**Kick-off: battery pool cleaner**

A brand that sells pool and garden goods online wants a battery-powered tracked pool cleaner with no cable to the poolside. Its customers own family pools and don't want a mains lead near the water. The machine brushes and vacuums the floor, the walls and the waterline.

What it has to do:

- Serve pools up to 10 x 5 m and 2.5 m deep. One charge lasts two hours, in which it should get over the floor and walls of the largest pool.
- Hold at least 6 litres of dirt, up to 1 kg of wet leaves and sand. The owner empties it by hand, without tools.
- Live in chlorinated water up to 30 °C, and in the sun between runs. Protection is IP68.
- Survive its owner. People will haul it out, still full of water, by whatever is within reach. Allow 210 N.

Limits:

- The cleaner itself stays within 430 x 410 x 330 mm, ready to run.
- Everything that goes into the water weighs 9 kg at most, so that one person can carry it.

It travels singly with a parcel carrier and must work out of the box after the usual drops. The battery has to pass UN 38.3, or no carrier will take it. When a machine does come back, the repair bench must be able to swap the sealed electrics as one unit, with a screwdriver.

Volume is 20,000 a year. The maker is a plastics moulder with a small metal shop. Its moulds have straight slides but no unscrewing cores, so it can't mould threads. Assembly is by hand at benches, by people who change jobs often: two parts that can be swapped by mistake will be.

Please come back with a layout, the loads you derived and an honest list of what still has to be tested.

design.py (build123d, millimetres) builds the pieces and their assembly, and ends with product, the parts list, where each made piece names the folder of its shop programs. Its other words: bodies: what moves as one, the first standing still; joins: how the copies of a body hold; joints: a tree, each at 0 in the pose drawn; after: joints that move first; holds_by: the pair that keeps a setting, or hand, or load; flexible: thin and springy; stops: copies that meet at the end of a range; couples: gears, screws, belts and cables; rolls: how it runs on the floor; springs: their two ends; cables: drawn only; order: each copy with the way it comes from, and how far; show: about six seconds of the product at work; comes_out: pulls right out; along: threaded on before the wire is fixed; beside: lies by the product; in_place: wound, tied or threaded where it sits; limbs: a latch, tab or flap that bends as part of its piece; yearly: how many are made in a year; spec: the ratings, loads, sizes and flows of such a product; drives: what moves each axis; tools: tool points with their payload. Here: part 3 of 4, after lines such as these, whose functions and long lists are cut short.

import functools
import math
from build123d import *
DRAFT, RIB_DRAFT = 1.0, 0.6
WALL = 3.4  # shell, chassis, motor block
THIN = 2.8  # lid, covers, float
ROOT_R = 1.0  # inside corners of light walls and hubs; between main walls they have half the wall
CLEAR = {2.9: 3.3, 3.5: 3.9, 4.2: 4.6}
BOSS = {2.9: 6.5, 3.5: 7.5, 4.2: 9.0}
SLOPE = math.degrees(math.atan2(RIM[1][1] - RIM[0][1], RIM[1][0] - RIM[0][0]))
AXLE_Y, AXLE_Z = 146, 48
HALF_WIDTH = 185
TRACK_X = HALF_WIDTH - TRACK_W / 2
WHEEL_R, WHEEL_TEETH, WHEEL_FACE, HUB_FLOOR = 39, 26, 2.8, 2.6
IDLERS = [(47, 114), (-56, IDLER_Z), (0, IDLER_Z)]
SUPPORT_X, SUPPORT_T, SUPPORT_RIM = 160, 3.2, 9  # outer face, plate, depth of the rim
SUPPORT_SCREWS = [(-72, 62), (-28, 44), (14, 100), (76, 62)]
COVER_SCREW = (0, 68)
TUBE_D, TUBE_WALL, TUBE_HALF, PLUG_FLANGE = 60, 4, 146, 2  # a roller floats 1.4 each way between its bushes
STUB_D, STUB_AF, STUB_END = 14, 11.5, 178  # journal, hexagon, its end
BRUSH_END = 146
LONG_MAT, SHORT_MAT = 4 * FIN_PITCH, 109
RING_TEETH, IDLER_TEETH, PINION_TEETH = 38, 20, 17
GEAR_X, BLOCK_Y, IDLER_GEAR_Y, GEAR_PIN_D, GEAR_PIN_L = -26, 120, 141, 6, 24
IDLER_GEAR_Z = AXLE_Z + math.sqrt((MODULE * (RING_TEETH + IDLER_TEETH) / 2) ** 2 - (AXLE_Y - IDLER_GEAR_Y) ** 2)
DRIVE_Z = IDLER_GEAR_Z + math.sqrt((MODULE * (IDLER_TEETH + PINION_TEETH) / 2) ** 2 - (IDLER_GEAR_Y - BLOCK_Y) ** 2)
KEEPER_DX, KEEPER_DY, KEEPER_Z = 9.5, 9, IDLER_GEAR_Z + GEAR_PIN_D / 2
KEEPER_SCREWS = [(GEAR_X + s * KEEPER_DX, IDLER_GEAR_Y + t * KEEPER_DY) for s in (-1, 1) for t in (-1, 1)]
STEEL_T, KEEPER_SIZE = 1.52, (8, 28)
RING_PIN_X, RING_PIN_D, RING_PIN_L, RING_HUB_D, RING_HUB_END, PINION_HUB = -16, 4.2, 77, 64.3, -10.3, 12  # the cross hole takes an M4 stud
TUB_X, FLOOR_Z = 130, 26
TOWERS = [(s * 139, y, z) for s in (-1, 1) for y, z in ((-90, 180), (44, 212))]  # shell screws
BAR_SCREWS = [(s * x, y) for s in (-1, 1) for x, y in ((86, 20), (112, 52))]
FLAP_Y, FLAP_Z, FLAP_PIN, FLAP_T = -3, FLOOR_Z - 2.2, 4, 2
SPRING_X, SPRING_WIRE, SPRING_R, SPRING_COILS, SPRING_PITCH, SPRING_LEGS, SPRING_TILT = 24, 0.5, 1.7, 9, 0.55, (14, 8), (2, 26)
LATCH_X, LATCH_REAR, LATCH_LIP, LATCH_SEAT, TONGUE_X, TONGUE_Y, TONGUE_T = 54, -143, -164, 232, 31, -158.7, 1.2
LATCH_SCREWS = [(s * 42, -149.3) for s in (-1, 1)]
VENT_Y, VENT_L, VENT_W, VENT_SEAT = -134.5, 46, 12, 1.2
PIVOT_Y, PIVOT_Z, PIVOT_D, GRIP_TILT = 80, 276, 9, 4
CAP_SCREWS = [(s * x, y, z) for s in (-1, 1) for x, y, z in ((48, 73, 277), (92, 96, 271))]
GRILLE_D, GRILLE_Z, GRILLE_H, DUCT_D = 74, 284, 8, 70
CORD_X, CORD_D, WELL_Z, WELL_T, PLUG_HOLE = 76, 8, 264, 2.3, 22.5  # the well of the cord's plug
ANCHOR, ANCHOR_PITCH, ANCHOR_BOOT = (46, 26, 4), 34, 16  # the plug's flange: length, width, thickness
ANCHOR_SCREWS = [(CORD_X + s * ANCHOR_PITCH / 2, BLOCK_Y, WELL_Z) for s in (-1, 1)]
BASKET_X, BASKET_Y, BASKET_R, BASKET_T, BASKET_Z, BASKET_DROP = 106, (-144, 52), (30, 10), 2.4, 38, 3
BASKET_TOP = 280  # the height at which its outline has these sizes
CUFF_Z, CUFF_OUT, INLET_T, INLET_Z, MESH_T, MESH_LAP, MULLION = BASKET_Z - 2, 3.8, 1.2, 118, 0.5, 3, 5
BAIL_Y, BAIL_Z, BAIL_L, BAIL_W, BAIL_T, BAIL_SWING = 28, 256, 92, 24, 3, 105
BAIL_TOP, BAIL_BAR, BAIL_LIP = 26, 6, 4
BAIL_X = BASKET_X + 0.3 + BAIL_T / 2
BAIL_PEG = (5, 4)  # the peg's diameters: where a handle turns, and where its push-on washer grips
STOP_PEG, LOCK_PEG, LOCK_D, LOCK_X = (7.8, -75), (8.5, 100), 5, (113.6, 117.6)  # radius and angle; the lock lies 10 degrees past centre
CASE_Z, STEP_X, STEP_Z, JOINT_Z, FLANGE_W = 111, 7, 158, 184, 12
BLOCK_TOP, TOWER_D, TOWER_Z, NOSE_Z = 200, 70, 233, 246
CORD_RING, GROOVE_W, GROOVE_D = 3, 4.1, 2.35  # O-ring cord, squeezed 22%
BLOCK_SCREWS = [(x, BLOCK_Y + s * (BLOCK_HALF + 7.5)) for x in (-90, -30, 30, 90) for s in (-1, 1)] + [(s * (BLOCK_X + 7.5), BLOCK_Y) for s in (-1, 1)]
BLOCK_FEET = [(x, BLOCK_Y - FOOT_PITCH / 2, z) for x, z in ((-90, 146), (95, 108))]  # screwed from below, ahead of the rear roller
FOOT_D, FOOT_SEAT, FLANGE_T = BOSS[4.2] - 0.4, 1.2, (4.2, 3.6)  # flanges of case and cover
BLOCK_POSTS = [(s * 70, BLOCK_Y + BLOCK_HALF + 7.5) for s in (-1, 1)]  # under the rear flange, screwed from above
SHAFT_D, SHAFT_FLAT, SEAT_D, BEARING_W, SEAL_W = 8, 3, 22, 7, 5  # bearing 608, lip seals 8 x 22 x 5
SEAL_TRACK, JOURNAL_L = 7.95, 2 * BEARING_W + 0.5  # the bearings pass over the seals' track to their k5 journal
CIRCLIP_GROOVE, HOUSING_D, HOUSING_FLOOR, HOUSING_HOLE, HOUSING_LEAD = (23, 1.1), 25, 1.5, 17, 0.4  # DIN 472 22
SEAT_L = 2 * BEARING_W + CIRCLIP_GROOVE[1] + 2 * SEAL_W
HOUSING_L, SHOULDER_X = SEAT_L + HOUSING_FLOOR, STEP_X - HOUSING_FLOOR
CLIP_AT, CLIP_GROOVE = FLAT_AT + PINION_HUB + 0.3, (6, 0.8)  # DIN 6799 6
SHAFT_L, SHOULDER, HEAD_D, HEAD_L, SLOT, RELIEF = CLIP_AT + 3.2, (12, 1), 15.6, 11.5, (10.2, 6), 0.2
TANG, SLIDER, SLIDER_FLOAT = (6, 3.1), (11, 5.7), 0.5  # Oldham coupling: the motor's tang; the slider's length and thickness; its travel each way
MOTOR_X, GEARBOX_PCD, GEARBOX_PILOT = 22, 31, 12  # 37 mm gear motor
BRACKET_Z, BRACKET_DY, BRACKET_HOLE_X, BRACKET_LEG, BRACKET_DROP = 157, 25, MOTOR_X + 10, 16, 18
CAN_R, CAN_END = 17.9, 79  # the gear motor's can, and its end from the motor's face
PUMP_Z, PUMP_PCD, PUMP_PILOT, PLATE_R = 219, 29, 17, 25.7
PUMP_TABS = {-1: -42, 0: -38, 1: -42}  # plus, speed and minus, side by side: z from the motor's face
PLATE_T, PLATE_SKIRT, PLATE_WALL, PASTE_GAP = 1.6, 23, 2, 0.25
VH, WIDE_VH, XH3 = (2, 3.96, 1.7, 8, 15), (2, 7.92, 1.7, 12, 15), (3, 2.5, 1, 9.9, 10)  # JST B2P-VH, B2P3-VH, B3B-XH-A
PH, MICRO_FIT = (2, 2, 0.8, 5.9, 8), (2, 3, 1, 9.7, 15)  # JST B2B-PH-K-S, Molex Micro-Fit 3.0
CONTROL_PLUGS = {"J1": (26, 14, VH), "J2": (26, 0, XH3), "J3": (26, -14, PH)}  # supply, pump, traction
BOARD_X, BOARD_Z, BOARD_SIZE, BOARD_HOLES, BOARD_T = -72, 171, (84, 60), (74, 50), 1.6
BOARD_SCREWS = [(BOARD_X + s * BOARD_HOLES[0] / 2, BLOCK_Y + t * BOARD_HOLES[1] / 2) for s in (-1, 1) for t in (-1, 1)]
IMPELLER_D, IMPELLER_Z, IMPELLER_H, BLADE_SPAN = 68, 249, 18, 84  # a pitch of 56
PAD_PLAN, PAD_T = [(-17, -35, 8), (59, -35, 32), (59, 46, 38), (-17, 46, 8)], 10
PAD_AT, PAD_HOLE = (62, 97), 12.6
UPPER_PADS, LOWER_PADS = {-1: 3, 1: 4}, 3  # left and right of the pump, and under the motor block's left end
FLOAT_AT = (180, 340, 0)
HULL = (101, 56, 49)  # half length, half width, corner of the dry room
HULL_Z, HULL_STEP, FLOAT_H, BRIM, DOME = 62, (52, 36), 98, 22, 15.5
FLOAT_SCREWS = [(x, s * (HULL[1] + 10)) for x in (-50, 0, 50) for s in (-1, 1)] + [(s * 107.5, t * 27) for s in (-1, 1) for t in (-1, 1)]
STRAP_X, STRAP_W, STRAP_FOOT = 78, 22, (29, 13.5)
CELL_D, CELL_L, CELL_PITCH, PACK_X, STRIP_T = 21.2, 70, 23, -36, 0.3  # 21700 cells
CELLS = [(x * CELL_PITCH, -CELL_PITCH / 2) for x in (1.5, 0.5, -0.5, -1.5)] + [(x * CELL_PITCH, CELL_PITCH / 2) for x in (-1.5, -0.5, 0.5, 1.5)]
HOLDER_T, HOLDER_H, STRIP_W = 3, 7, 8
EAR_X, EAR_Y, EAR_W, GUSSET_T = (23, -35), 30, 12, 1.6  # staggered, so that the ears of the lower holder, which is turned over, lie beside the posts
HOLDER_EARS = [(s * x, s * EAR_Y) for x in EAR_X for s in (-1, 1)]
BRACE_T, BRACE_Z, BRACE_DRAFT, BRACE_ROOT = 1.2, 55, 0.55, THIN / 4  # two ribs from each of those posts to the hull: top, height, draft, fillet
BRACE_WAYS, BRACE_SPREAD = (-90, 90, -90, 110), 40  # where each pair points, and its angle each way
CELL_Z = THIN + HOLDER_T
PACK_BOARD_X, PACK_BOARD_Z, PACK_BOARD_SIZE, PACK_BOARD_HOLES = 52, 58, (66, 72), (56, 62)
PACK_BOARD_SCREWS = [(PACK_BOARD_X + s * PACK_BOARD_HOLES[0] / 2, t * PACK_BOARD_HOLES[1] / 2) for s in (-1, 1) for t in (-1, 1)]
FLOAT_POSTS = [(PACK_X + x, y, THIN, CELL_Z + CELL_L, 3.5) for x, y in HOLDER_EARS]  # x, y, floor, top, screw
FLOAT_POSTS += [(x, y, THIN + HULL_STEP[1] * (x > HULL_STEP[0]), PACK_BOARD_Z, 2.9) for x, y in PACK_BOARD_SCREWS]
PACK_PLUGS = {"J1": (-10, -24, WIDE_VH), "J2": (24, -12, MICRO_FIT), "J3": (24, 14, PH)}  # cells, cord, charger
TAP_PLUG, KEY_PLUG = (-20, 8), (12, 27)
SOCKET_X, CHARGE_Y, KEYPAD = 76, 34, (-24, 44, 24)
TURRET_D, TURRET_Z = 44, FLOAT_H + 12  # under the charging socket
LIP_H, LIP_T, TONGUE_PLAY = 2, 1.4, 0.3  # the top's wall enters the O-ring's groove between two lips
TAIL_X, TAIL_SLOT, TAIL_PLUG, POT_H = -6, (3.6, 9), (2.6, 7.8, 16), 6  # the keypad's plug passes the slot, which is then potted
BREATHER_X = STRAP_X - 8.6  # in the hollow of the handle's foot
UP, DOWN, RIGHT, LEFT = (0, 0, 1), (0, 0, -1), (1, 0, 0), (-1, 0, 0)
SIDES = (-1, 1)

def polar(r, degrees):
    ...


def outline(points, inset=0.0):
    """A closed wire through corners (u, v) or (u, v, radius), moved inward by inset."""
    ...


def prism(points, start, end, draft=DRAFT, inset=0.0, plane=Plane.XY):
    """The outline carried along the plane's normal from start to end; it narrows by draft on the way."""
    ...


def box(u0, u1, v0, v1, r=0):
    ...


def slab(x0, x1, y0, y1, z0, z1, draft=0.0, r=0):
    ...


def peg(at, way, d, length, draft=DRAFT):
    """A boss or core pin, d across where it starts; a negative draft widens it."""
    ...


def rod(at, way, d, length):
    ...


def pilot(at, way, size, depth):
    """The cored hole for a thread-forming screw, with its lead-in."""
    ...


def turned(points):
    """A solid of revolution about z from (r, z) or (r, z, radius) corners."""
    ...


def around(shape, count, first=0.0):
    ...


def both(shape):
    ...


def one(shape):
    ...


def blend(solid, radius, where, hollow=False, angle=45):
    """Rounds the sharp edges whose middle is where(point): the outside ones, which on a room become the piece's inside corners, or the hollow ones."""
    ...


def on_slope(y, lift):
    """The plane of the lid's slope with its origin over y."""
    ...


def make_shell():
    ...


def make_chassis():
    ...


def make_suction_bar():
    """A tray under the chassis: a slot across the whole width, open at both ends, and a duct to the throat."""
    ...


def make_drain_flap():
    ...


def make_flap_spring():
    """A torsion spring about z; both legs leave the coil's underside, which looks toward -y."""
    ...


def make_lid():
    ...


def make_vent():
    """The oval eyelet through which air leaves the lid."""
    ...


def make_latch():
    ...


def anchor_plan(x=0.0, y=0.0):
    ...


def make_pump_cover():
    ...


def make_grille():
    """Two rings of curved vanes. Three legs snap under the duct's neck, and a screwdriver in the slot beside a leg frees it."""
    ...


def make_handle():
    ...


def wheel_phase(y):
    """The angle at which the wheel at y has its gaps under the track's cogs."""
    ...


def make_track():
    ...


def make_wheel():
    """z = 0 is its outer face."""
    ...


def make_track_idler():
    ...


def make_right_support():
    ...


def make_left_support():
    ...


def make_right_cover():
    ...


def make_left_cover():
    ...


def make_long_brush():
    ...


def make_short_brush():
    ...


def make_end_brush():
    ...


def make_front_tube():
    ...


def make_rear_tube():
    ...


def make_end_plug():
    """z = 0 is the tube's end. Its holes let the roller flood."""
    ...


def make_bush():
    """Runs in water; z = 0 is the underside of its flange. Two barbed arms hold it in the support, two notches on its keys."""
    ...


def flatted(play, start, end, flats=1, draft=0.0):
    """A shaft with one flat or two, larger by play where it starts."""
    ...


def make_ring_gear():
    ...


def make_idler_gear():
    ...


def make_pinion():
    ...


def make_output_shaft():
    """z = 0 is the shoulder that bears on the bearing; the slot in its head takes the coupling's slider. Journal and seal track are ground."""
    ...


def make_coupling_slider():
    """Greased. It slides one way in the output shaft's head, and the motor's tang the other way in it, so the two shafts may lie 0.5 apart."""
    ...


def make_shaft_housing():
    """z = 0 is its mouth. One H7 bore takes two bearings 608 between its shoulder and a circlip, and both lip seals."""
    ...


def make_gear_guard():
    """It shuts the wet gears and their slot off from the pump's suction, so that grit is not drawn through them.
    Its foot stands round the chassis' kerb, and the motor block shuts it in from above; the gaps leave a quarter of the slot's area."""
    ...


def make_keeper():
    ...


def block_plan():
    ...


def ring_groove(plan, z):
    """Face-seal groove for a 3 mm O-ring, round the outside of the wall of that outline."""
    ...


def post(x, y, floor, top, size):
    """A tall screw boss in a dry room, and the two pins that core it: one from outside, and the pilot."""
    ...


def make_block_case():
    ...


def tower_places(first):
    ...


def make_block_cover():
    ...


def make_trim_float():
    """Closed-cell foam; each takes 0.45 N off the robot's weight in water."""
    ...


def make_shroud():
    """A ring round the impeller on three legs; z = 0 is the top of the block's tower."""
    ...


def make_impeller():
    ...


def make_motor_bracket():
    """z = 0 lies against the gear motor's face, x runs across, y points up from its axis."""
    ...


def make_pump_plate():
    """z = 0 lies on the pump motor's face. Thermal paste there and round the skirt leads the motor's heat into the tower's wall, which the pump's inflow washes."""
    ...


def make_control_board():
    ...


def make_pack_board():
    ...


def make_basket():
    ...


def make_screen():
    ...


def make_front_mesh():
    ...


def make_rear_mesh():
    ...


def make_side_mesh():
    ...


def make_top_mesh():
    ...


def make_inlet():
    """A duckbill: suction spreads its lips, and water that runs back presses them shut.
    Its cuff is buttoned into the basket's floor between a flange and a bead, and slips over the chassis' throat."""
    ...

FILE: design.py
def make_right_basket_handle():
    """It lies along -x from its pivot. The curved slot runs on the basket's peg; its own peg turns under the shell's tab as it folds.
    Folded, its grip stands above the screen, with a lip for the fingertips; raised, it takes three fingers."""
    (r, angle), half, end = STOP_PEG, BAIL_W / 2, BAIL_W / 2 - BAIL_L
    with BuildPart() as handle:
        with BuildSketch():
            Circle(half)
            add(Face(outline([(end, -half, 8), (0, -half), (0, half), (-half, half), (-BAIL_TOP, BAIL_TOP, 8), (end, BAIL_TOP, 8)])))
            add(Face(outline([(end, -half, 9), (-half + 1, -half, 9), (-half + 1, half - 1, 9), (-BAIL_TOP, BAIL_TOP, 9), (end, BAIL_TOP, 9)], BAIL_BAR)), mode=Mode.SUBTRACT)
            Circle(BAIL_PEG[0] / 2 + 0.15, mode=Mode.SUBTRACT)
            SlotArc(Edge.make_circle(r, start_angle=angle + 1, end_angle=angle + BAIL_SWING - 1), 3.3, mode=Mode.SUBTRACT)
        extrude(amount=BAIL_T / 2, both=True)
        add(slab(end + 9, -BAIL_TOP - 6, BAIL_TOP - 2.4, BAIL_TOP - 0.2, 0, BAIL_T / 2 + BAIL_LIP, DRAFT, 0.8))
        add(peg((*polar(LOCK_PEG[0], LOCK_PEG[1] - SLOPE), 0), UP, LOCK_D, LOCK_X[1] - BAIL_X, 0.6))
    return handle.part


def make_left_basket_handle():
    with BuildPart() as handle:
        add(make_right_basket_handle().mirror(Plane.XY))
    return handle.part


# ======== float

def hull_plan():
    return box(-HULL[0], HULL[0], -HULL[1], HULL[1], HULL[2])


def hull_body(inset=0.0):
    tub = prism(hull_plan(), HULL_Z + inset, inset, 2, inset)
    tub = tub.fillet(5 - inset, tub.faces().sort_by(Axis.Z)[0].edges())
    x, z = HULL_STEP
    return tub - prism([(x - 1.5, -5), (x, z, 3), (130, z), (130, -5)], -80, 80, 0, -inset, Plane.XZ)


def hull_room():
    """Ribs stand in it, which carry the cells' weight from the tall posts into the wall when the float is dropped."""
    rib = slab(BOSS[3.5] / 2, HULL[1], -BRACE_T / 2, BRACE_T / 2, BRACE_Z, 0, -BRACE_DRAFT)
    braces = [Location((PACK_X + x, y, 0), way + s * BRACE_SPREAD) * rib for (x, y), way in zip(HOLDER_EARS, BRACE_WAYS) for s in SIDES]
    room = blend(hull_body(THIN), THIN / 2, lambda p: p.Z < HULL_Z)
    return blend(one(room.cut(*braces)), BRACE_ROOT, lambda p: p.Z < BRACE_Z - 1)


def make_float_base():
    with BuildPart() as base:
        brim = prism(hull_plan(), HULL_Z - 13, HULL_Z, 19, -BRIM) - prism(hull_plan(), HULL_Z - 14, HULL_Z - 4, 19, 2.4 - BRIM)
        add(blend(hull_body().fuse(prism(hull_plan(), HULL_Z, HULL_Z - 4, 18, -DOME - 2), brim), THIN / 2, lambda p: p.Z > HULL_Z - 5, hollow=True))
        add([hull_room(), ring_groove(hull_plan(), HULL_Z), *(rod((x, y, HULL_Z), DOWN, CLEAR[3.5], 5) for x, y in FLOAT_SCREWS)], mode=Mode.SUBTRACT)
        # two lips with lead-ins deepen the groove and centre the top's wall
        for face, way in ((0.5, 1), (0.5 - GROOVE_W, -1)):
            flank = lambda at, slope: prism(hull_plan(), HULL_Z, HULL_Z + LIP_H, slope, at)
            steep, back = flank(face, 10 * way), flank(face + way * LIP_T, -way)
            add(steep - back if way > 0 else back - steep)
        # posts for the upper cell holder and for the board, pegs for the lower holder
        posts = [post(*sizes) for sizes in FLOAT_POSTS]
        add([solid for solid, _ in posts] + [rod((PACK_X + s * EAR_X[0], -s * EAR_Y, 1), UP, CLEAR[3.5] - 0.2, THIN + 1.5) for s in SIDES])
        add([pin for _, pins in posts for pin in pins], mode=Mode.SUBTRACT)
        add(rod((SOCKET_X, 0, HULL_STEP[1]), UP, 16.3, THIN), mode=Mode.SUBTRACT)  # panel socket M16
    return base.part


def dome_body(inset=0.0):
    dome = prism(hull_plan(), HULL_Z - inset, FLOAT_H - inset, 6, inset * 0.9 - DOME)
    turret = peg((0, CHARGE_Y, TURRET_Z - inset), DOWN, TURRET_D - 2 * inset, TURRET_Z - FLOAT_H + 3, -2)
    return dome.fillet(15 - inset, dome.faces().sort_by(Axis.Z)[-1].edges()).fuse(turret.fillet(4 - inset, turret.faces().sort_by(Axis.Z)[-1].edges()))


def tail_slot(grow=0.0):
    return box(TAIL_X - TAIL_SLOT[0] / 2 - grow, TAIL_X + TAIL_SLOT[0] / 2 + grow, KEYPAD[0] - TAIL_SLOT[1] / 2 - grow, KEYPAD[0] + TAIL_SLOT[1] / 2 + grow, 0.5 + grow)


def make_float_top():
    mid = dome_body(THIN / 2)
    with BuildPart() as top:
        add(blend(dome_body(), THIN / 2, lambda p: p.Z > FLOAT_H - 1, hollow=True))
        # the wall that enters the groove and presses on the whole O-ring, and the screw bosses outside it
        wall = prism(hull_plan(), HULL_Z, FLOAT_H, -0.55, 0.5 - GROOVE_W + TONGUE_PLAY) - prism(hull_plan(), HULL_Z, FLOAT_H, 0.55, 0.5 - TONGUE_PLAY)
        add(blend(dome_body(THIN) - wall, ROOT_R, lambda p: p.Z > HULL_Z + 1), mode=Mode.SUBTRACT)
        add([peg((x, y, HULL_Z), UP, BOSS[3.5], FLOAT_H - HULL_Z, -0.6) & mid for x, y in FLOAT_SCREWS])
        add([pilot((x, y, HULL_Z), UP, 3.5, 26) & dome_body(THIN - 0.4) for x, y in FLOAT_SCREWS], mode=Mode.SUBTRACT)
        # the potting well of the keypad's tail; holes for the handle's screws, the charging socket M12 and the breather
        add(prism(tail_slot(1.6), FLOAT_H - 1, FLOAT_H - POT_H))
        add(prism(tail_slot(), FLOAT_H, FLOAT_H - POT_H, -DRAFT), mode=Mode.SUBTRACT)
        add([rod((s * STRAP_X, 0, FLOAT_H), DOWN, CLEAR[3.5], THIN) for s in SIDES] + [rod((0, CHARGE_Y, TURRET_Z), DOWN, 12.3, THIN), rod((BREATHER_X, 0, FLOAT_H), DOWN, 3, THIN)], mode=Mode.SUBTRACT)
    return top.part

def strap_body(lift):
    """All that lies under the float handle's arch."""
    end, h = STRAP_X + 20, STRAP_FOOT[1]
    return prism([(-end, -20), (end, -20), (end, h), (57, h, 16), (0, 60, 62), (-57, h, 16), (-end, h)], -30, 30, 0, -lift, Plane.XZ)


def make_float_handle():
    d, h = STRAP_FOOT
    with BuildPart() as handle:
        add((strap_body(0) - strap_body(-4)) & slab(-STRAP_X, STRAP_X, -STRAP_W / 2, STRAP_W / 2, 50, 0, DRAFT))
        for x in (-STRAP_X, STRAP_X):
            add(peg((x, 0, h), DOWN, d, h))
            add(turned([(5.4, -1), (d / 2 - 2.5, -1), (d / 2 - 2.8, h - 3), (5.7, h - 3)]).translate((x, 0, 0)), mode=Mode.SUBTRACT)
            add([rod((x, 0, 0), UP, 8.2, 1.15), pilot((x, 0, 1.15), UP, 3.5, h - 3.2)], mode=Mode.SUBTRACT)  # O-ring 5 x 1.5
        add(both(slab(STRAP_X - d / 2 - 1, STRAP_X - d / 2 + 4, -2, 2, -1, 1.2, DRAFT)), mode=Mode.SUBTRACT)  # they air and drain the feet
    return handle.part


def make_cell_holder():
    """z = 0 is the cells' end. Its corner pads stop the cells and keep the strips clear."""
    root, edge, tip = CELL_PITCH - 2, CELL_PITCH + 2, EAR_Y + 3
    side = prism([(root, 0), (tip, 0), (edge, -HOLDER_H), (root, -HOLDER_H)], -EAR_W, EAR_W, 0, plane=Plane.YZ)
    gussets = both(side & slab(EAR_W / 2 - GUSSET_T, EAR_W / 2, 0, 2 * EAR_Y, 0, -HOLDER_H, RIB_DRAFT))
    with BuildPart() as holder:
        add(slab(-2 * CELL_PITCH - 1, 2 * CELL_PITCH + 1, -CELL_PITCH - 1, CELL_PITCH + 1, 0, -HOLDER_H, DRAFT, 12))
        # under each ear two gussets, which flank the post
        add([placed for x in EAR_X for gusset in gussets for placed in around(gusset.translate((x, 0, 0)), 2)])
        add([peg((x, y, -HOLDER_H), UP, CELL_D + 0.35, HOLDER_H, 0.6) for x, y in CELLS], mode=Mode.SUBTRACT)
        # blind cores between the cells
        add([peg((x * CELL_PITCH, y * (CELL_PITCH - 3), 0), DOWN, 3.4 if y else 7.6, 8, -DRAFT) for x in (-1, 0, 1) for y in (-1, 0, 1)], mode=Mode.SUBTRACT)
        add([peg((s * (2 * CELL_PITCH - 3.4), 0, 0), DOWN, 5, 8, -DRAFT) for s in SIDES], mode=Mode.SUBTRACT)
        with BuildSketch():
            RectangleRounded(4 * CELL_PITCH + 2, 2 * CELL_PITCH + 2, 12)
            with Locations(*[(x, y - math.copysign(4, y)) for x, y in HOLDER_EARS]):
                RectangleRounded(EAR_W, 18, 2)
            with Locations(*HOLDER_EARS):
                Circle(CLEAR[3.5] / 2, mode=Mode.SUBTRACT)
            with GridLocations(1, CELL_PITCH, 1, 2):
                Rectangle(5 * CELL_PITCH, STRIP_W + 3, mode=Mode.SUBTRACT)
            with GridLocations(3 * CELL_PITCH, 1, 2, 1):
                Rectangle(STRIP_W + 3, CELL_PITCH, mode=Mode.SUBTRACT)
        extrude(amount=HOLDER_T)
    return holder.part


def make_cell_strip():
    with BuildPart() as strip:
        with BuildSketch():
            RectangleRounded(CELL_PITCH + STRIP_W, STRIP_W, 1)
        extrude(amount=STRIP_T)
    return strip.part


# ======== bought parts, to their catalogue sizes

def lathe_part(points):
    with BuildPart() as part:
        with BuildSketch(Plane.XZ):
            add(Face(outline(points)))
        revolve(axis=Axis.Z)
    return part.part


def make_ring(bore, outside, length):
    return lathe_part([(bore / 2, 0), (outside / 2, 0), (outside / 2, length), (bore / 2, length)])


def make_pin(d, length):
    return lathe_part([(0, 0), (0.4 * d, 0), (d / 2, 0.1 * d), (d / 2, length - 0.1 * d), (0.4 * d, length), (0, length)])


def make_screw(d, length, tapping=True):
    head, high = (1.9 * d, 0.83 * d) if tapping else {3: (5.6, 2.4), 4: (8, 3.1)}[d]
    tip = [(0.1 * d, -length), (d / 2, 0.8 * d - length)] if tapping else [(0.38 * d, -length), (d / 2, 0.12 * d - length)]
    with BuildPart() as screw:
        add(lathe_part([(0, -length), *tip, (d / 2, 0), (head / 2, 0), (head / 2, 0.55 * high), (0.32 * head, high), (0, high)]))
        add(around(slab(0, 0.26 * head, -0.35, 0.35, 0.45 * high, high), 4), mode=Mode.SUBTRACT)
    return screw.part


def make_nut(d, af, high):
    with BuildPart() as nut:
        with BuildSketch():
            RegularPolygon(af / 2, 6, major_radius=False)
            Circle(d / 2, mode=Mode.SUBTRACT)
        extrude(amount=high)
    return nut.part


def make_clip():
    with BuildPart() as clip:
        with BuildSketch():
            Circle(6)
            Circle(CLIP_GROOVE[0] / 2, mode=Mode.SUBTRACT)
            Polygon((0, -2.6), (9, -2.6), (9, 2.6), (0, 2.6), align=None, mode=Mode.SUBTRACT)
        extrude(amount=0.7)
    return clip.part


def make_circlip():
    with BuildPart() as clip:
        with BuildSketch():
            Circle(CIRCLIP_GROOVE[0] / 2)
            Circle(CIRCLIP_GROOVE[0] / 2 - 2.5, mode=Mode.SUBTRACT)
            Polygon((0, 0), (14, -3.5), (14, 3.5), align=None, mode=Mode.SUBTRACT)
        extrude(amount=1)
    return clip.part


def make_lock_nut():
    with BuildPart() as nut:
        add([make_nut(4, 7, 3.2), make_ring(4, 6.6, 5)])
    return nut.part


def make_stud(d, length):
    end = 0.12 * d
    return lathe_part([(0, -length), (d / 2 - end, -length), (d / 2, end - length), (d / 2, 0), (0, 0)])


def make_lip_seal():
    r, out = SEAL_TRACK / 2, SEAT_D / 2 + 0.15  # the rubber case is made 0.3 over its nominal size
    return lathe_part([(r, SEAL_W - 1.6), (r + 1.4, 1), (r + 1.4, 0), (out, 0), (out, SEAL_W), (out - 1.6, SEAL_W), (out - 1.6, 1.6), (r + 3, 1.6), (r + 2.2, SEAL_W - 0.6), (r, SEAL_W - 0.6)])


def make_cord_ring(plan):
    """An O-ring of 3 mm cord as it lies in the groove round that outline."""
    path = outline(plan, 0.5 - GROOVE_W / 2)
    with BuildPart() as ring:
        add(Solid.sweep(Face(Wire.make_circle(CORD_RING / 2, Plane(path @ 0, z_dir=path % 0))), path))
    return ring.part


def make_o_ring(bore, cord):
    with BuildPart() as ring:
        Torus((bore + cord) / 2, cord / 2)
    return ring.part


def make_gear_motor():
    """z = 0 is its face, and the shaft points to -z."""
    with BuildPart() as motor:
        add(lathe_part([(3.05, -3), (GEARBOX_PILOT / 2, -3), (GEARBOX_PILOT / 2, 0), (18.5, 0), (18.5, 26), (CAN_R, 26), (CAN_R, CAN_END, 1.5), (6.5, CAN_END), (6.5, 82), (0, 82), (0, 10), (3.05, 10)]))
        add(around(rod((GEARBOX_PCD / 2, 0, 0), UP, 3, 7), 4, 45), mode=Mode.SUBTRACT)
        add([slab(s * 12 - 0.3, s * 12 + 0.3, -2, 2, 78, 85) for s in SIDES])
    return motor.part


def make_gear_motor_shaft():
    tip = SHOULDER_X + HEAD_L - SLOT[1] + 0.3 - MOTOR_X
    with BuildPart() as shaft:
        add(rod((0, 0, tip), UP, TANG[0], 9.8 - tip))
        add(around(slab(-4, 4, TANG[1] / 2, 4, tip, tip + SLOT[1]), 2), mode=Mode.SUBTRACT)
    return shaft.part


def make_pump_motor():
    """z = 0 is its face, and the shaft points to +z."""
    r = SHAFT_D / 2 + 0.05
    with BuildPart() as motor:
        add(lathe_part([(r, 3), (PUMP_PILOT / 2, 3), (PUMP_PILOT / 2, 0), (22.5, 0, 1.5), (22.5, -55, 1.5), (0, -55), (0, -12), (r, -12)]))
        add(around(rod((PUMP_PCD / 2, 0, 0), DOWN, 4, 7), 2), mode=Mode.SUBTRACT)
        add([slab(-25.5, -21, s * 2 - 0.3, s * 2 + 0.3, z - 2, z + 2) for s, z in PUMP_TABS.items()])
    return motor.part


def make_pump_shaft():
    seat_z, end = IMPELLER_Z - PUMP_Z, IMPELLER_Z + IMPELLER_H - 1 - PUMP_Z
    with BuildPart() as shaft:
        add([rod((0, 0, -11.8), UP, SHAFT_D, seat_z + 11.8), flatted(0, seat_z, end)])
        add(rod((0, 0, end), DOWN, 4, 9), mode=Mode.SUBTRACT)
    return shaft.part


def make_block_plug():
    """Moulded on the cord; z = 0 is the underside of its flange. It is pushed over the socket's sealing barrel, and the flange's screws take the cord's pull."""
    nose, thick = BLOCK_TOP + 4 - WELL_Z - THIN, ANCHOR[2]
    with BuildPart() as plug:
        add(lathe_part([(8.6, nose), (10.5, nose, 0.8), (10.5, nose + 16), (7.5, nose + 20), (7.5, thick), (5, thick + ANCHOR_BOOT), (0, thick + ANCHOR_BOOT), (0, nose + 9), (8, nose + 9), (8, nose + 0.8)]))
        add(prism(anchor_plan(), 0, thick, 0))
        with GridLocations(ANCHOR_PITCH, 1, 2, 1):
            Hole(CLEAR[3.5] / 2)
    return plug.part


def make_panel_socket(d, outside, inside):
    """z = 0 is the wall's outer face; the threaded neck points to -z."""
    return lathe_part([(0, -inside), (d / 2 - 2, -inside), (d / 2 - 2, 3 - inside), (d / 2, 3 - inside), (d / 2, 0), (d / 2 + 3.5, 0), (d / 2 + 3.5, 3), (d / 2, 3), (d / 2, outside), (0, outside)])


def make_socket_cap():
    with BuildPart() as cap:
        add(lathe_part([(6, 0), (10, 0), (10, 16, 2), (0, 16), (0, 11), (6, 11)]))
        add(around(rod((10.6, 0, 1), UP, 2.6, 16), 10), mode=Mode.SUBTRACT)
    return cap.part


def make_cord_plug():
    """An angled plug with its coupling nut; the cord leaves toward +x."""
    with BuildPart() as plug:
        add(lathe_part([(8, 0), (12, 0), (12, 13), (8.5, 13), (8.5, 28, 3), (0, 28), (0, 10), (8, 10)]))
        add(peg((0, 0, 20.5), RIGHT, 13, 34, 3))
    return plug.part


def make_cell():
    return lathe_part([(0, 0), (CELL_D / 2, 0, 0.6), (CELL_D / 2, CELL_L - 0.5, 0.6), (4.5, CELL_L - 0.5), (4.5, CELL_L), (0, CELL_L)])


def make_keypad():
    with BuildPart() as keypad:
        with BuildSketch():
            RectangleRounded(*KEYPAD[1:], 2)
        extrude(amount=0.8)
        add([peg((6, 0, 0.8), UP, 14, 0.6, 65), peg((-14, 0, 0.8), UP, 4, 0.4, 45)])
    return keypad.part


def make_tail_seal():
    with BuildPart() as resin:
        add(prism(tail_slot(), FLOAT_H, FLOAT_H - POT_H, -DRAFT))
        add(slab(TAIL_X - 0.16, TAIL_X + 0.16, KEYPAD[0] - 3, KEYPAD[0] + 3, FLOAT_H - POT_H, FLOAT_H), mode=Mode.SUBTRACT)
    return resin.part


def make_keypad_plug():
    """A shrouded header with the tail's flat crimp housing in it."""
    thick, width, high = TAIL_PLUG
    with BuildPart() as plug:
        add([slab(-3.2, 3.2, -5.1, 5.1, 0, high - 4), slab(-thick / 2, thick / 2, -width / 2, width / 2, 0, high)])
    return plug.part


def make_top_plug(width, high):
    with BuildPart() as plug:
        add([slab(-3.2, 3.2, -width / 2, width / 2, 0, 0.6 * high), slab(-2.4, 2.4, 0.4 - width / 2, width / 2 - 0.4, 0, high), slab(2, 4.2, -1.5, 1.5, 2, high - 2)])
    return plug.part


# ======== places

def place(at, z=UP, x=None):
    return Plane(at, x_dir=x, z_dir=z).location if x else Plane(at, z_dir=z).location


def axle(x, y, z, s=1, turn=0.0):
    """A round piece with its z along the robot's width, turned about it."""
    return place((x, y, z), (s, 0, 0), (0, *polar(1, turn)))


def in_float(x, y, z):
    return (FLOAT_AT[0] + x, FLOAT_AT[1] + y, FLOAT_AT[2] + z)


def meshed(phase, a, b, teeth_a, teeth_b):
    """The angle of the gear at b that meshes with the gear at a."""
    line = math.degrees(math.atan2(b[1] - a[1], b[0] - a[0]))
    return line + 180 + 180 / teeth_b - (phase - line) * teeth_a / teeth_b


def on_wall(x, y, inward, along, flip=0):
    """A mesh's place on the inside of a basket wall whose outer face is at x, y on top."""
    normal = Vector(inward) * math.cos(math.radians(DRAFT)) + Vector(UP) * math.sin(math.radians(DRAFT))
    plane = Plane(Vector(x, y, BASKET_TOP) + Vector(inward) * BASKET_T, x_dir=along, z_dir=-normal if flip else normal)
    return plane.location * Location((0, -BASKET_TOP, -MESH_T * flip))


def lead(d, finish, points, start=None, end=None):
    """A cable through points on the frame."""
    at = [Vector(p) for p in points]
    ways = [((at[min(k + 1, len(at) - 1)] - at[k]).normalized() if k < len(at) - 1 else Vector()) + ((at[k] - at[k - 1]).normalized() if k else Vector()) for k in range(len(at))]
    ways[0], ways[-1] = Vector(start or ways[0]), Vector(end or ways[-1])
    return {"d": d, "finish": finish, "through": [["frame", [round(v, 1) for v in p], [round(v, 3) for v in w.normalized()]] for p, w in zip(at, ways)]}


def copies(name, *numbers):
    return [f"{name}-{k}" for k in numbers]


def run(name, count):
    return copies(name, *range(1, count + 1))


def put(names, way=UP, travel=30):
    return {"put": names.split(", ") if isinstance(names, str) else names, "from": list(way), "travel": travel}


def group(name, first, *steps):
    return {"group": name, "steps": [{"put": [first]}, *steps]}


PINION_AT, IDLER_GEAR_AT = (BLOCK_Y, DRIVE_Z), (IDLER_GEAR_Y, IDLER_GEAR_Z)
IDLER_PHASE = meshed(0, PINION_AT, IDLER_GEAR_AT, PINION_TEETH, IDLER_TEETH)
RING_PHASE = meshed(IDLER_PHASE, IDLER_GEAR_AT, (AXLE_Y, AXLE_Z), IDLER_TEETH, RING_TEETH)
ROLLER_ENDS = [(s, t * AXLE_Y) for t in SIDES for s in SIDES]  # front left, front right, rear left, rear right
PACK_TOP = CELL_Z + CELL_L
TURN_HANDLE = Location((0, PIVOT_Y, PIVOT_Z), (GRIP_TILT, 0, 0)) * Location((0, -PIVOT_Y, -PIVOT_Z))
LID_OPEN, HANDLE_UP, FLAP_OPEN, TONGUE_BEND, LEAF_BEND = 111, 107.5, 72, 5.5, 4.5


def strip_place(k):
    """The strip between cell k and the next; the first and the last stand out as the pack's terminals."""
    ends = [(CELLS[0][0] + CELL_PITCH, CELLS[0][1]), *CELLS, (CELLS[-1][0] + CELL_PITCH, CELLS[-1][1])]
    (x0, y0), (x1, y1) = ends[k], ends[k + 1]
    return (PACK_X + (x0 + x1) / 2, (y0 + y1) / 2, CELL_Z - STRIP_T if k % 2 else PACK_TOP), 90 * (y0 != y1)


def pad_places():
    """The trim floats: on the chassis' two towers under the motor block, then left and right of the pump."""
    x, y, top = BLOCK_FEET[0]
    places = [place((x, y, top - k * PAD_T), DOWN, (0, 1, 0)) for k in range(LOWER_PADS)][::-1]
    for s in SIDES:
        places += [place((s * PAD_AT[0], PAD_AT[1], BLOCK_TOP + (k + (s < 0)) * PAD_T), (0, 0, s), (s, 0, 0)) for k in range(UPPER_PADS[s])]
    return places


def on_pack_board(x, y, z=0.0):
    return (PACK_BOARD_X + x, y, PACK_BOARD_Z + BOARD_T + z)


def on_control_board(x, y, z=0.0):
    return (BOARD_X + x, BLOCK_Y + y, BOARD_Z + BOARD_T + z)


def lead_ends(plugs, s):
    """Where the lead of the first pin (s = -1), a middle one (0) or the last (1) leaves each of a board's plugs."""
    return [(x, y + s * (pins - 1) * pitch / 2, high) for x, y, (pins, pitch, _, _, high) in plugs.values()]


if __name__ == "__main__":
    screw = functools.cache(make_screw)
    track, wheel, idler, plug, bush, long_brush, end_brush = make_track(), make_wheel(), make_track_idler(), make_end_plug(), make_bush(), make_long_brush(), make_end_brush()
    keeper, seal, side_mesh, pad, washer = make_keeper(), make_lip_seal(), make_side_mesh(), make_trim_float(), make_ring(BAIL_PEG[1], 11, 1)
    outer_ring, inner_ring = make_ring(13.1, SEAT_D, BEARING_W), make_ring(SHAFT_D, 12.5, BEARING_W)
    cell, holder, strip, small_ring = make_cell(), make_cell_holder(), make_cell_strip(), make_o_ring(5, 1.5)
    vh_plug, wide_plug, xh_plug, ph_plug, micro_plug = (make_top_plug(width, high) for *_, width, high in (VH, WIDE_VH, XH3, PH, MICRO_FIT))
    socket_nut, lock_nut = make_nut(16, 24, 8), make_lock_nut()
    bearings = [axle(SHOULDER_X - k * BEARING_W, *PINION_AT) for k in (1, 2)]
    assembly = Compound(children=[
        Location() * make_chassis(),  # Chassis-1
        Location() * make_shell(),  # Shell-1
        *[place((x, y, z - WALL), DOWN) * screw(4.2, 19) for x, y, z in TOWERS],  # Shell screw
        Location() * make_suction_bar(),  # Suction bar-1
        *[place((x, y, FLOOR_Z - WALL), DOWN) * screw(3.5, 13) for x, y in BAR_SCREWS],  # Bar screw
        Location() * make_drain_flap(),  # Drain flap-1
        axle(SPRING_X, FLAP_Y, FLAP_Z) * make_flap_spring(),  # Flap spring-1
        Location() * make_lid(),  # Lid-1
        Location((0, VENT_Y, 0)) * make_vent(),  # Vent-1
        Location() * make_latch(),  # Latch-1
        *[place((x, y, LATCH_SEAT - THIN), DOWN) * screw(2.9, 9.5) for x, y in LATCH_SCREWS],  # Latch screw
        Location() * make_pump_cover(),  # Pump cover-1
        *[place((x, y, z + THIN)) * screw(3.5, 13) for x, y, z in CAP_SCREWS],  # Pump cover screw
        Location((CORD_X, BLOCK_Y, WELL_Z + THIN)) * make_block_plug(),  # Block plug-1
        *[place((x, y, z + THIN + ANCHOR[2])) * screw(3.5, 19) for x, y, z in ANCHOR_SCREWS],  # Anchor screw
        Location((0, BLOCK_Y, GRILLE_Z - GRILLE_H)) * make_grille(),  # Grille-1
        TURN_HANDLE * make_handle(),  # Handle-1

        Location() * make_left_support(),  # Left support-1
        Location() * make_right_support(),  # Right support-1
        *[axle(s * SUPPORT_X, y, z, s) * screw(4.2, 19) for s in SIDES for y, z in SUPPORT_SCREWS],  # Support screw
        *[axle(s * (SUPPORT_X - SUPPORT_RIM), y, AXLE_Z, s) * bush for s, y in ROLLER_ENDS],  # Bush
        *[axle(s * TRACK_X, y, z) * idler for s in SIDES for y, z in IDLERS],  # Track idler
        *[axle(s * TRACK_X, 0, 0) * track for s in SIDES],  # Track
        Location() * make_left_cover(),  # Left cover-1
        Location() * make_right_cover(),  # Right cover-1
        *[axle(s * (HALF_WIDTH - 2.7), *COVER_SCREW, s) * screw(2.9, 9.5) for s in SIDES],  # Side cover screw
        *[axle(s * HALF_WIDTH, y, AXLE_Z, s, wheel_phase(y)) * wheel for s, y in ROLLER_ENDS],  # Wheel
        *[axle(s * (STUB_END + HUB_FLOOR), y, AXLE_Z, s) * screw(3.5, 19) for s, y in ROLLER_ENDS],  # Wheel screw
        *[axle(s * TUBE_HALF, y, AXLE_Z, s, wheel_phase(y)) * plug for s, y in ROLLER_ENDS],  # End plug
        axle(0, -AXLE_Y, AXLE_Z) * make_front_tube(),  # Front tube-1
        axle(0, AXLE_Y, AXLE_Z, 1, RING_PHASE) * make_rear_tube(),  # Rear tube-1
        *[axle(x, y, AXLE_Z) * long_brush for x, y in ((-LONG_MAT / 2, -AXLE_Y), (BRUSH_END - LONG_MAT, AXLE_Y))],  # Long brush
        axle(-BRUSH_END, AXLE_Y, AXLE_Z) * make_short_brush(),  # Short brush-1
        *[axle(x, -AXLE_Y, AXLE_Z) * end_brush for x in (-BRUSH_END, LONG_MAT / 2)],  # End brush

        axle(GEAR_X, AXLE_Y, AXLE_Z, 1, RING_PHASE) * make_ring_gear(),  # Ring gear-1
        axle(RING_PIN_X, AXLE_Y, AXLE_Z, 1, RING_PHASE) * place((RING_PIN_L / 2, 0, 0), RIGHT) * make_stud(4, RING_PIN_L),  # Ring gear pin-1
        *[axle(RING_PIN_X, AXLE_Y, AXLE_Z, 1, RING_PHASE) * place((s * RING_HUB_D / 2, 0, 0), (s, 0, 0), (0, 1, 0)) * lock_nut for s in SIDES],  # Ring gear nut
        axle(GEAR_X, *IDLER_GEAR_AT, 1, IDLER_PHASE) * make_idler_gear(),  # Idler gear-1
        axle(GEAR_X - GEAR_PIN_L / 2, *IDLER_GEAR_AT) * make_pin(GEAR_PIN_D, GEAR_PIN_L),  # Idler gear pin-1
        *[place((GEAR_X + s * KEEPER_DX, IDLER_GEAR_Y, KEEPER_Z)) * keeper for s in SIDES],  # Keeper
        *[place((x, y, KEEPER_Z + STEEL_T)) * screw(2.9, 9.5) for x, y in KEEPER_SCREWS],  # Keeper screw
        axle(GEAR_X, *PINION_AT) * make_pinion(),  # Pinion-1
        axle(SHOULDER_X, *PINION_AT) * make_output_shaft(),  # Output shaft-1
        axle(SHOULDER_X - CLIP_AT - 0.75, *PINION_AT) * make_clip(),  # Clip-1
        axle(SHOULDER_X + HEAD_L - SLOT[1] + 0.3, *PINION_AT) * make_coupling_slider(),  # Coupling slider-1
        Location() * make_gear_guard(),  # Gear guard-1

        Location() * make_block_case(),  # Block case-1
        Location() * make_block_cover(),  # Block cover-1
        Location((0, 0, JOINT_Z - GROOVE_D / 2)) * make_cord_ring(block_plan()),  # Block seal-1
        *[place((x, y, JOINT_Z + FLANGE_T[1])) * screw(3.5, 13) for x, y in BLOCK_SCREWS],  # Block screw
        *[place((x, y, z - WALL), DOWN) * screw(4.2, 13) for x, y, z in BLOCK_FEET],  # Block foot screw
        *[place((x, y, JOINT_Z + FLANGE_T[1])) * screw(4.2, 19) for x, y in BLOCK_POSTS],  # Block post screw
        axle(STEP_X - HOUSING_L, *PINION_AT, -1) * make_shaft_housing(),  # Shaft housing-1
        *[at * outer_ring for at in bearings],  # Bearing outer ring
        *[at * inner_ring for at in bearings],  # Bearing inner ring
        axle(SHOULDER_X - 2 * BEARING_W - 0.05, *PINION_AT, -1) * make_circlip(),  # Circlip-1
        *[axle(SHOULDER_X - SEAT_L + k * SEAL_W, *PINION_AT, -1) * seal for k in (2, 1)],  # Lip seal
        *[place((0, BLOCK_Y, NOSE_Z - k * SEAL_W)) * seal for k in (2, 1)],  # Lip seal
        axle(MOTOR_X, *PINION_AT) * make_gear_motor(),  # Gear motor-1
        axle(MOTOR_X, *PINION_AT) * make_gear_motor_shaft(),  # Gear motor shaft-1
        axle(MOTOR_X, *PINION_AT) * make_motor_bracket(),  # Motor bracket-1
        *[axle(MOTOR_X - STEEL_T, BLOCK_Y + y, DRIVE_Z + z, -1) * screw(3, 6, False) for y, z in (polar(GEARBOX_PCD / 2, a) for a in range(45, 360, 90))],  # Gear motor screw
        *[place((BRACKET_HOLE_X, BLOCK_Y + s * BRACKET_DY, BRACKET_Z + STEEL_T)) * screw(3.5, 13) for s in SIDES],  # Bracket screw
        Location((0, BLOCK_Y, PUMP_Z)) * make_pump_motor(),  # Pump motor-1
        Location((0, BLOCK_Y, PUMP_Z)) * make_pump_shaft(),  # Pump motor shaft-1
        Location((0, BLOCK_Y, PUMP_Z)) * make_pump_plate(),  # Pump plate-1
        *[place((s * PUMP_PCD / 2, BLOCK_Y, PUMP_Z + PLATE_T)) * screw(4, 6, False) for s in SIDES],  # Pump motor screw
        *[place((x, y, PUMP_Z), DOWN) * screw(2.9, 9.5) for x, y in tower_places(90)],  # Pump plate screw
        Location((0, BLOCK_Y, TOWER_Z), (0, 0, 30)) * make_shroud(),  # Shroud-1
        *[place((x, y, TOWER_Z + THIN)) * screw(2.9, 9.5) for x, y in tower_places(30)],  # Shroud screw
        Location((0, BLOCK_Y, IMPELLER_Z)) * make_impeller(),  # Impeller-1
        place((0, BLOCK_Y, IMPELLER_Z + IMPELLER_H + 2)) * screw(4, 10, False),  # Impeller screw-1
        Location((BOARD_X, BLOCK_Y, BOARD_Z)) * make_control_board(),  # Control board-1
        *[place((x, y, BOARD_Z + BOARD_T)) * screw(2.9, 9.5) for x, y in BOARD_SCREWS],  # Board screw
        Location(on_control_board(*CONTROL_PLUGS["J1"][:2])) * vh_plug,  # Control plug-1
        Location(on_control_board(*CONTROL_PLUGS["J2"][:2])) * xh_plug,  # Pump plug-1
        Location(on_control_board(*CONTROL_PLUGS["J3"][:2])) * ph_plug,  # Drive plug-1
        Location((CORD_X, BLOCK_Y, BLOCK_TOP)) * make_panel_socket(16, 12, 16),  # Block socket-1
        Location((CORD_X, BLOCK_Y, BLOCK_TOP - WALL - 8)) * socket_nut,  # Cord socket nut-2
        *[at * pad for at in pad_places()],  # Trim float

        Location() * make_basket(),  # Basket-1
        Location() * make_screen(),  # Screen-1
        Location() * make_inlet(),  # Inlet-1
        on_wall(0, BASKET_Y[0], (0, 1, 0), LEFT) * make_front_mesh(),  # Front mesh-1
        on_wall(0, BASKET_Y[1], (0, -1, 0), RIGHT) * make_rear_mesh(),  # Rear mesh-1
        *[on_wall(s * BASKET_X, 0, (-s, 0, 0), (0, 1, 0), s > 0) * side_mesh for s in SIDES],  # Side mesh
        on_slope(0, -BASKET_DROP).offset(-MESH_T).location * make_top_mesh(),  # Top mesh-1
        axle(-BAIL_X, BAIL_Y, BAIL_Z, 1, SLOPE) * make_left_basket_handle(),  # Left basket handle-1
        axle(BAIL_X, BAIL_Y, BAIL_Z, 1, SLOPE) * make_right_basket_handle(),  # Right basket handle-1
        *[axle(s * (BASKET_X + BAIL_T + 0.6), BAIL_Y, BAIL_Z, s) * washer for s in SIDES],  # Handle washer

        Location(FLOAT_AT) * make_float_base(),  # Float base-1
        Location(FLOAT_AT) * make_float_top(),  # Float top-1
        Location(in_float(0, 0, HULL_Z - GROOVE_D / 2)) * make_cord_ring(hull_plan()),  # Float seal-1
        *[place(in_float(x, y, HULL_Z - 4), DOWN) * screw(3.5, 19) for x, y in FLOAT_SCREWS],  # Float screw
        Location(in_float(0, 0, FLOAT_H)) * make_float_handle(),  # Float handle-1
        *[Location(in_float(s * STRAP_X, 0, FLOAT_H + 0.58)) * small_ring for s in SIDES],  # Float handle seal
        *[place(in_float(s * STRAP_X, 0, FLOAT_H - THIN), DOWN) * screw(3.5, 13) for s in SIDES],  # Float handle screw
        Location(in_float(0, KEYPAD[0], FLOAT_H)) * make_keypad(),  # Keypad-1
        Location(FLOAT_AT) * make_tail_seal(),  # Tail seal-1
        place(in_float(BREATHER_X, 0, FLOAT_H - THIN), DOWN) * lathe_part(box(0, 4.5, 0, 0.3)),  # Breather-1
        Location(in_float(0, CHARGE_Y, TURRET_Z)) * make_panel_socket(12, 13, 14),  # Charging socket-1
        Location(in_float(0, CHARGE_Y, TURRET_Z - THIN - 6)) * make_nut(12, 18, 6),  # Charging socket nut-1
        Location(in_float(0, CHARGE_Y, TURRET_Z + 3)) * make_socket_cap(),  # Socket cap-1
        place(in_float(SOCKET_X, 0, HULL_STEP[1]), DOWN) * make_panel_socket(16, 12, 14),  # Cord socket-1
        Location(in_float(SOCKET_X, 0, HULL_STEP[1] + THIN)) * socket_nut,  # Cord socket nut-1

        place(in_float(SOCKET_X, 0, HULL_STEP[1] - 3), DOWN, RIGHT) * make_cord_plug(),  # Cord plug-1
        *[place(in_float(PACK_X + x, y, PACK_TOP if k % 2 else CELL_Z), DOWN if k % 2 else UP) * cell for k, (x, y) in enumerate(CELLS)],  # Cell
        *[place(in_float(PACK_X, 0, z), way, RIGHT) * holder for z, way in ((CELL_Z, DOWN), (PACK_TOP, UP))],  # Cell holder
        *[Location(in_float(*at), (0, 0, turn)) * strip for at, turn in map(strip_place, range(len(CELLS) + 1))],  # Cell strip
        Location(in_float(PACK_X + 1.5 * CELL_PITCH + CELL_D / 2 + 1.25, CELL_PITCH / 2, 45)) * make_pin(2.5, 8),  # Thermistor-1
        *[place(in_float(PACK_X + x, y, PACK_TOP + HOLDER_T)) * screw(3.5, 13) for x, y in HOLDER_EARS],  # Holder screw
        Location(in_float(PACK_BOARD_X, 0, PACK_BOARD_Z)) * make_pack_board(),  # Pack board-1
        *[place(in_float(x, y, PACK_BOARD_Z + BOARD_T)) * screw(2.9, 9.5) for x, y in PACK_BOARD_SCREWS],  # Pack board screw
        Location(in_float(*on_pack_board(*PACK_PLUGS["J1"][:2]))) * wide_plug,  # Pack plug-1
        Location(in_float(*on_pack_board(*PACK_PLUGS["J2"][:2]))) * micro_plug,  # Top plug-1
        Location(in_float(*on_pack_board(*PACK_PLUGS["J3"][:2]))) * ph_plug,  # Charger plug-1
        Location(in_float(*on_pack_board(*TAP_PLUG))) * make_top_plug(25, 10),  # Tap plug-1
        Location(in_float(*on_pack_board(*KEY_PLUG))) * make_keypad_plug(),  # Keypad plug-1
    ])


# ======== cables
# Supply: eight 21700 cells in series, 29.6 V (33.6 V full), 5 Ah, in the float. The pack board has the 5 A fuse and the protection chip
# with its taps and thermistor. The keypad's button makes the pack's controller wake that chip and close the main switch Q1; a long press cuts both drives.
# Cord: 2 x 0.75 mm2, 3 m, with a strength member and a plug moulded on each end, from pack board J2 to control board J1; 1.9 A running, 3.5 A at most.
# 3.3 V rail: regulator on the control board, 20 mA, for the microcontroller, the tilt sensor and the temperature sensor.
# Pump motor (brushless, 24 V, 1.8 A, 3 A limit, one way): its own driver, plug J2 with plus, speed and minus. Gear motor (24 V, 0.9 A, 1.3 A limit): H-bridge U4, plug J3. The microcontroller reads both shunts.
# Charger (33.6 V, 1 A, left out): charging socket to pack board J3, with its own switch Q2; the cord stays dead meanwhile. There is no brake and no encoder.
# The leads from the block's cover lie in loops over the boards, and are plugged in while the cover is held 70 above the case.

def cord():
    x, y, _ = FLOAT_AT
    arch = [(CORD_X, BLOCK_Y, WELL_Z + THIN + ANCHOR[2] + ANCHOR_BOOT), (67, 129, 318), (44, 148, 346), (12, 168, 358), (-32, 190, 348), (-64, 206, 314), (-80, 216, 268), (-80, 222, 219), (-60, 226, 140), (0, 220, 60), (90, 210, 12)]
    coil = [(x + polar(196 - k * 0.9, a)[0], y + polar(134 - k * 0.9, a)[1], CORD_D / 2) for k, a in enumerate(range(270, 1051, 30))]
    z = HULL_STEP[1] - 23.5
    return lead(CORD_D, "#1a9fe0 rubber", arch + coil + [in_float(156, -14, 9), in_float(SOCKET_X + 34, 0, z)], UP, LEFT)


def block_leads():
    x, high, tail, leads = BOARD_X + CONTROL_PLUGS["J1"][0], BLOCK_TOP - WALL - 2.6, MOTOR_X + 85, []
    for s, colour in zip(SIDES, ("red plastic", "black plastic")):
        supply, _, drive = (on_control_board(*at) for at in lead_ends(CONTROL_PLUGS, s))
        front, rear = (BLOCK_Y + t * 27 + s * 1.2 for t in SIDES)
        loop = [(CORD_X, BLOCK_Y + 2 * s, BLOCK_TOP - 16), (CORD_X + 9, BLOCK_Y - 8 + 2 * s, 174), (104 + s, BLOCK_Y - 6, 175), (105 + s, BLOCK_Y + 14, 177), (88, rear, 179)]
        leads.append(lead(1.9, colour, [*loop, (30, rear, 182), (-14, rear, 189), (x + 8, supply[1] + 3, high), supply], DOWN, DOWN))
        leads.append(lead(1.4, colour, [drive, (x + 8, drive[1] - 3, high - 3), (-14, front, 188), (40, front, 174), (tail - 8, BLOCK_Y + s * 8 - 8, DRIVE_Z + 28),
                                        (tail + 8, BLOCK_Y + s * 12, DRIVE_Z + 9), (tail, BLOCK_Y + s * 12, DRIVE_Z)], UP, LEFT))
    for s, d, colour, lift in ((-1, 1.9, "red plastic", 0), (0, 1.7, "blue plastic", 2.2), (1, 1.9, "black plastic", 0)):  # the speed lead lies on the other two
        pump, tab = on_control_board(*lead_ends(CONTROL_PLUGS, s)[1]), PUMP_Z + PUMP_TABS[s]
        loop = [(-102 - s * 1.2, BLOCK_Y - 4, high - 3), (-88, BLOCK_Y - 14 - s * 1.2, high - 3), (x - 12, BLOCK_Y - 8.2 - s, 186), (x + 3, BLOCK_Y - 8.2 - s, 180)]
        way = [pump, (x, pump[1], pump[2] + 5), (x - 8, pump[1], high), (-88, BLOCK_Y + 6 + 2 * s, high - 2 + lift / 4), *((u, v, z + lift) for u, v, z in loop), (-33, BLOCK_Y - 2 + 2 * s, tab), (-25.5, BLOCK_Y + 2 * s, tab)]
        leads.append(lead(d, colour, way, UP, RIGHT))
    return leads


def float_leads():
    wire = lambda d, colour, points, start, end: lead(d, colour + " plastic", [in_float(*p) for p in points], start, end)
    top, leads = FLOAT_H - THIN - 5, []
    for s, colour in zip(SIDES, ("red", "black")):
        cells, out, charge = (on_pack_board(*at) for at in lead_ends(PACK_PLUGS, s))
        tab = (PACK_X + 2.5 * CELL_PITCH, s * CELL_PITCH / 2, PACK_TOP + STRIP_T)
        leads.append(wire(1.9, colour, [tab, ((tab[0] + cells[0]) / 2, (tab[1] + cells[1]) / 2, top - 4), cells], UP, DOWN))
        leads.append(wire(1.9, colour, [out, (out[0] + 12, out[1] + 2, top - 4), (92, 2 * s - 4, 70), (91, 2 * s, 58), (SOCKET_X + 5, 2 * s, HULL_STEP[1] + 14.5)], UP, LEFT))
        leads.append(wire(1.4, colour, [charge, (charge[0] - 12, charge[1] + 8 + s / 4, top - 4), (12, CHARGE_Y + 2 * s, FLOAT_H - 13), (0, CHARGE_Y + 2 * s, TURRET_Z - 14)], UP, UP))
    for k in range(1, len(CELLS)):
        (x, y, z), _ = strip_place(k)
        pin = on_pack_board(TAP_PLUG[0], TAP_PLUG[1] + (3 - k) * 2.5, 10)
        over = (pin[0] - 9, pin[1], top - 9 + k * 0.6)
        if k % 2 == 0:
            leads.append(wire(1, "white", [(x, y, z + STRIP_T), (x + 5, y, over[2] - 1), (x + 14, y, over[2]), over, pin], UP, DOWN))
        elif x > PACK_X:
            leads.append(wire(1, "white", [(x + 12, y, z - 0.5), (PACK_X + 48, y, z - 0.3), (PACK_X + 53, y * 0.4, 16), (PACK_X + 52, y * 0.4, 30), (PACK_X + 52, y * 0.4, 66), (over[0] + 6, over[1] / 2, over[2] - 6), pin], RIGHT, DOWN))
        else:
            leads.append(wire(1, "white", [(x - 12, y, z - 0.5), (PACK_X - 48, y, z + 0.2), (PACK_X - 53, y, 14), (PACK_X - 52, y, 30), (PACK_X - 52, y, 66), (PACK_X - 50, y, 78), (PACK_X - 38, y * 1.6, over[2]), over, pin], LEFT, DOWN))
    bead = (PACK_X + 1.5 * CELL_PITCH + CELL_D / 2 + 1.25, CELL_PITCH / 2, 53)
    for k in (3, 4):
        pin = on_pack_board(TAP_PLUG[0], TAP_PLUG[1] + k * 2.5, 10)
        leads.append(wire(0.8, "grey", [(bead[0], bead[1] + k - 3.5, bead[2]), (bead[0] + 5, pin[1], 66), (pin[0] - 6, pin[1] + 3, 79), pin], UP, DOWN))
    for dy in (-2.5, 0, 2.5):  # the keypad's flat tail: lamp, button, return
        y, key = KEYPAD[0] + dy, on_pack_board(KEY_PLUG[0], KEY_PLUG[1] + dy, TAIL_PLUG[2])
        leads.append(wire(0.3, "grey", [(TAIL_X, y, FLOAT_H), (TAIL_X, y, FLOAT_H - POT_H - 1), (TAIL_X + 7, y, top - 3), (30, y - 12, top - 2), (60, y + 8, top - 1), (key[0] - 8, key[1], top - 6), key], DOWN, DOWN))
    return leads


# ======== the product
# Water: the impeller (68 mm, pitch 56, 2600 rpm, 33 W) moves about 14 m3/h at 0.04 bar. It enters by the suction bar and passes the basket (7 litres), but for about 3.5
# at the running gaps. Pump off, the inlet shuts; lifted out, the water's weight opens the drain flap. A pump that runs in air draws too little current, and is stopped.
# Walls: the jet (1.35 m/s) presses it on with 5.2 N and the suction under the bar with 1.2 N. Driven brushes and tracks grip with 3.2 N at a friction of 0.5, and 4.5 N at 0.7.
# It weighs 2.5 N in water, and slowed to 6 m/min has 0.5 N of drag. That leaves up to 1.5 N: for 0.25 kg of sand, or to lift a quarter of the rear roller
# out at the waterline. With more in the basket it stays on the floor. The pump eases while the handle end mounts the wall.
# Heat: the pump motor loses 11 W, of which 8 pass the plate's skirt and the tower's wall (4.6 K/W); in water of 28 C its can reaches 65 C, and the block's air 42 C.
# The pump's shunt loses 0.2 W; the drive's bridge loses 0.7 W and reaches 85 C. The controller stops both motors at 70 C on the board.

BLACK, BLUE, WHITE, GREY = "#151517 plastic", "#1590dc plastic", "#f2f2f2 plastic", "#8b8f96 plastic"
STAINLESS = "stainless steel"
MADE = {  # name: material, finish
    "Chassis": ("ABS", "#232325 plastic"), "Shell": ("ASA", BLACK), "Suction bar": ("ABS", BLACK), "Drain flap": ("PP", BLACK), "Flap spring": ("stainless spring steel 301", STAINLESS),
    "Lid": ("PC", "smoke grey clear plastic"), "Vent": ("ASA", WHITE), "Latch": ("acetal (POM)", BLUE), "Pump cover": ("ASA", BLACK), "Grille": ("PP", BLACK), "Handle": ("ASA", BLUE),
    "Left support": ("ABS", BLACK), "Right support": ("ABS", BLACK), "Left cover": ("ASA", "#333336 plastic"), "Right cover": ("ASA", "#333336 plastic"),
    "Bush": ("acetal (POM)", WHITE), "Track idler": ("acetal (POM)", GREY), "Track": ("TPU", "#4a4b4f rubber"), "Wheel": ("acetal (POM)", WHITE),
    "End plug": ("ABS", BLACK), "Front tube": ("ABS", BLACK), "Rear tube": ("ABS", BLACK),
    "Long brush": ("TPE", "#18181a rubber"), "Short brush": ("TPE", "#18181a rubber"), "End brush": ("TPE", "#e4e4e6 rubber"),
    "Ring gear": ("acetal (POM)", GREY), "Idler gear": ("acetal (POM)", WHITE), "Pinion": ("acetal (POM)", WHITE), "Keeper": ("stainless steel 316", STAINLESS), "Output shaft": ("stainless steel 316", STAINLESS),
    "Shaft housing": ("stainless steel 316", STAINLESS), "Coupling slider": ("sintered steel", "steel"), "Gear guard": ("ABS", BLACK), "Trim float": ("foam", "#e8e8e0 plastic"),
    "Block case": ("PBT-GF30", GREY), "Block cover": ("PBT-GF30", GREY), "Motor bracket": ("galvanised steel DX51D", "zinc steel"), "Pump plate": ("aluminium A380", "aluminium"),
    "Shroud": ("ABS", BLACK), "Impeller": ("PA6-GF30", BLACK), "Control board": ("FR4", "green"), "Pack board": ("FR4", "green"),
    "Basket": ("PP", "#55585e plastic"), "Screen": ("PP", "#55585e plastic"), "Inlet": ("TPE", "#d8d8d8 rubber"), "Left basket handle": ("PP", "#55585e plastic"), "Right basket handle": ("PP", "#55585e plastic"),
    "Front mesh": ("fabric", "#d9dbe0 fabric"), "Rear mesh": ("fabric", "#d9dbe0 fabric"), "Side mesh": ("fabric", "#d9dbe0 fabric"), "Top mesh": ("fabric", "#d9dbe0 fabric"),
    "Float base": ("ASA", BLACK), "Float top": ("ASA", WHITE), "Float handle": ("PP", BLUE), "Cell holder": ("PC-ABS V0", BLACK), "Cell strip": ("nickel silver", "nickel"),
}
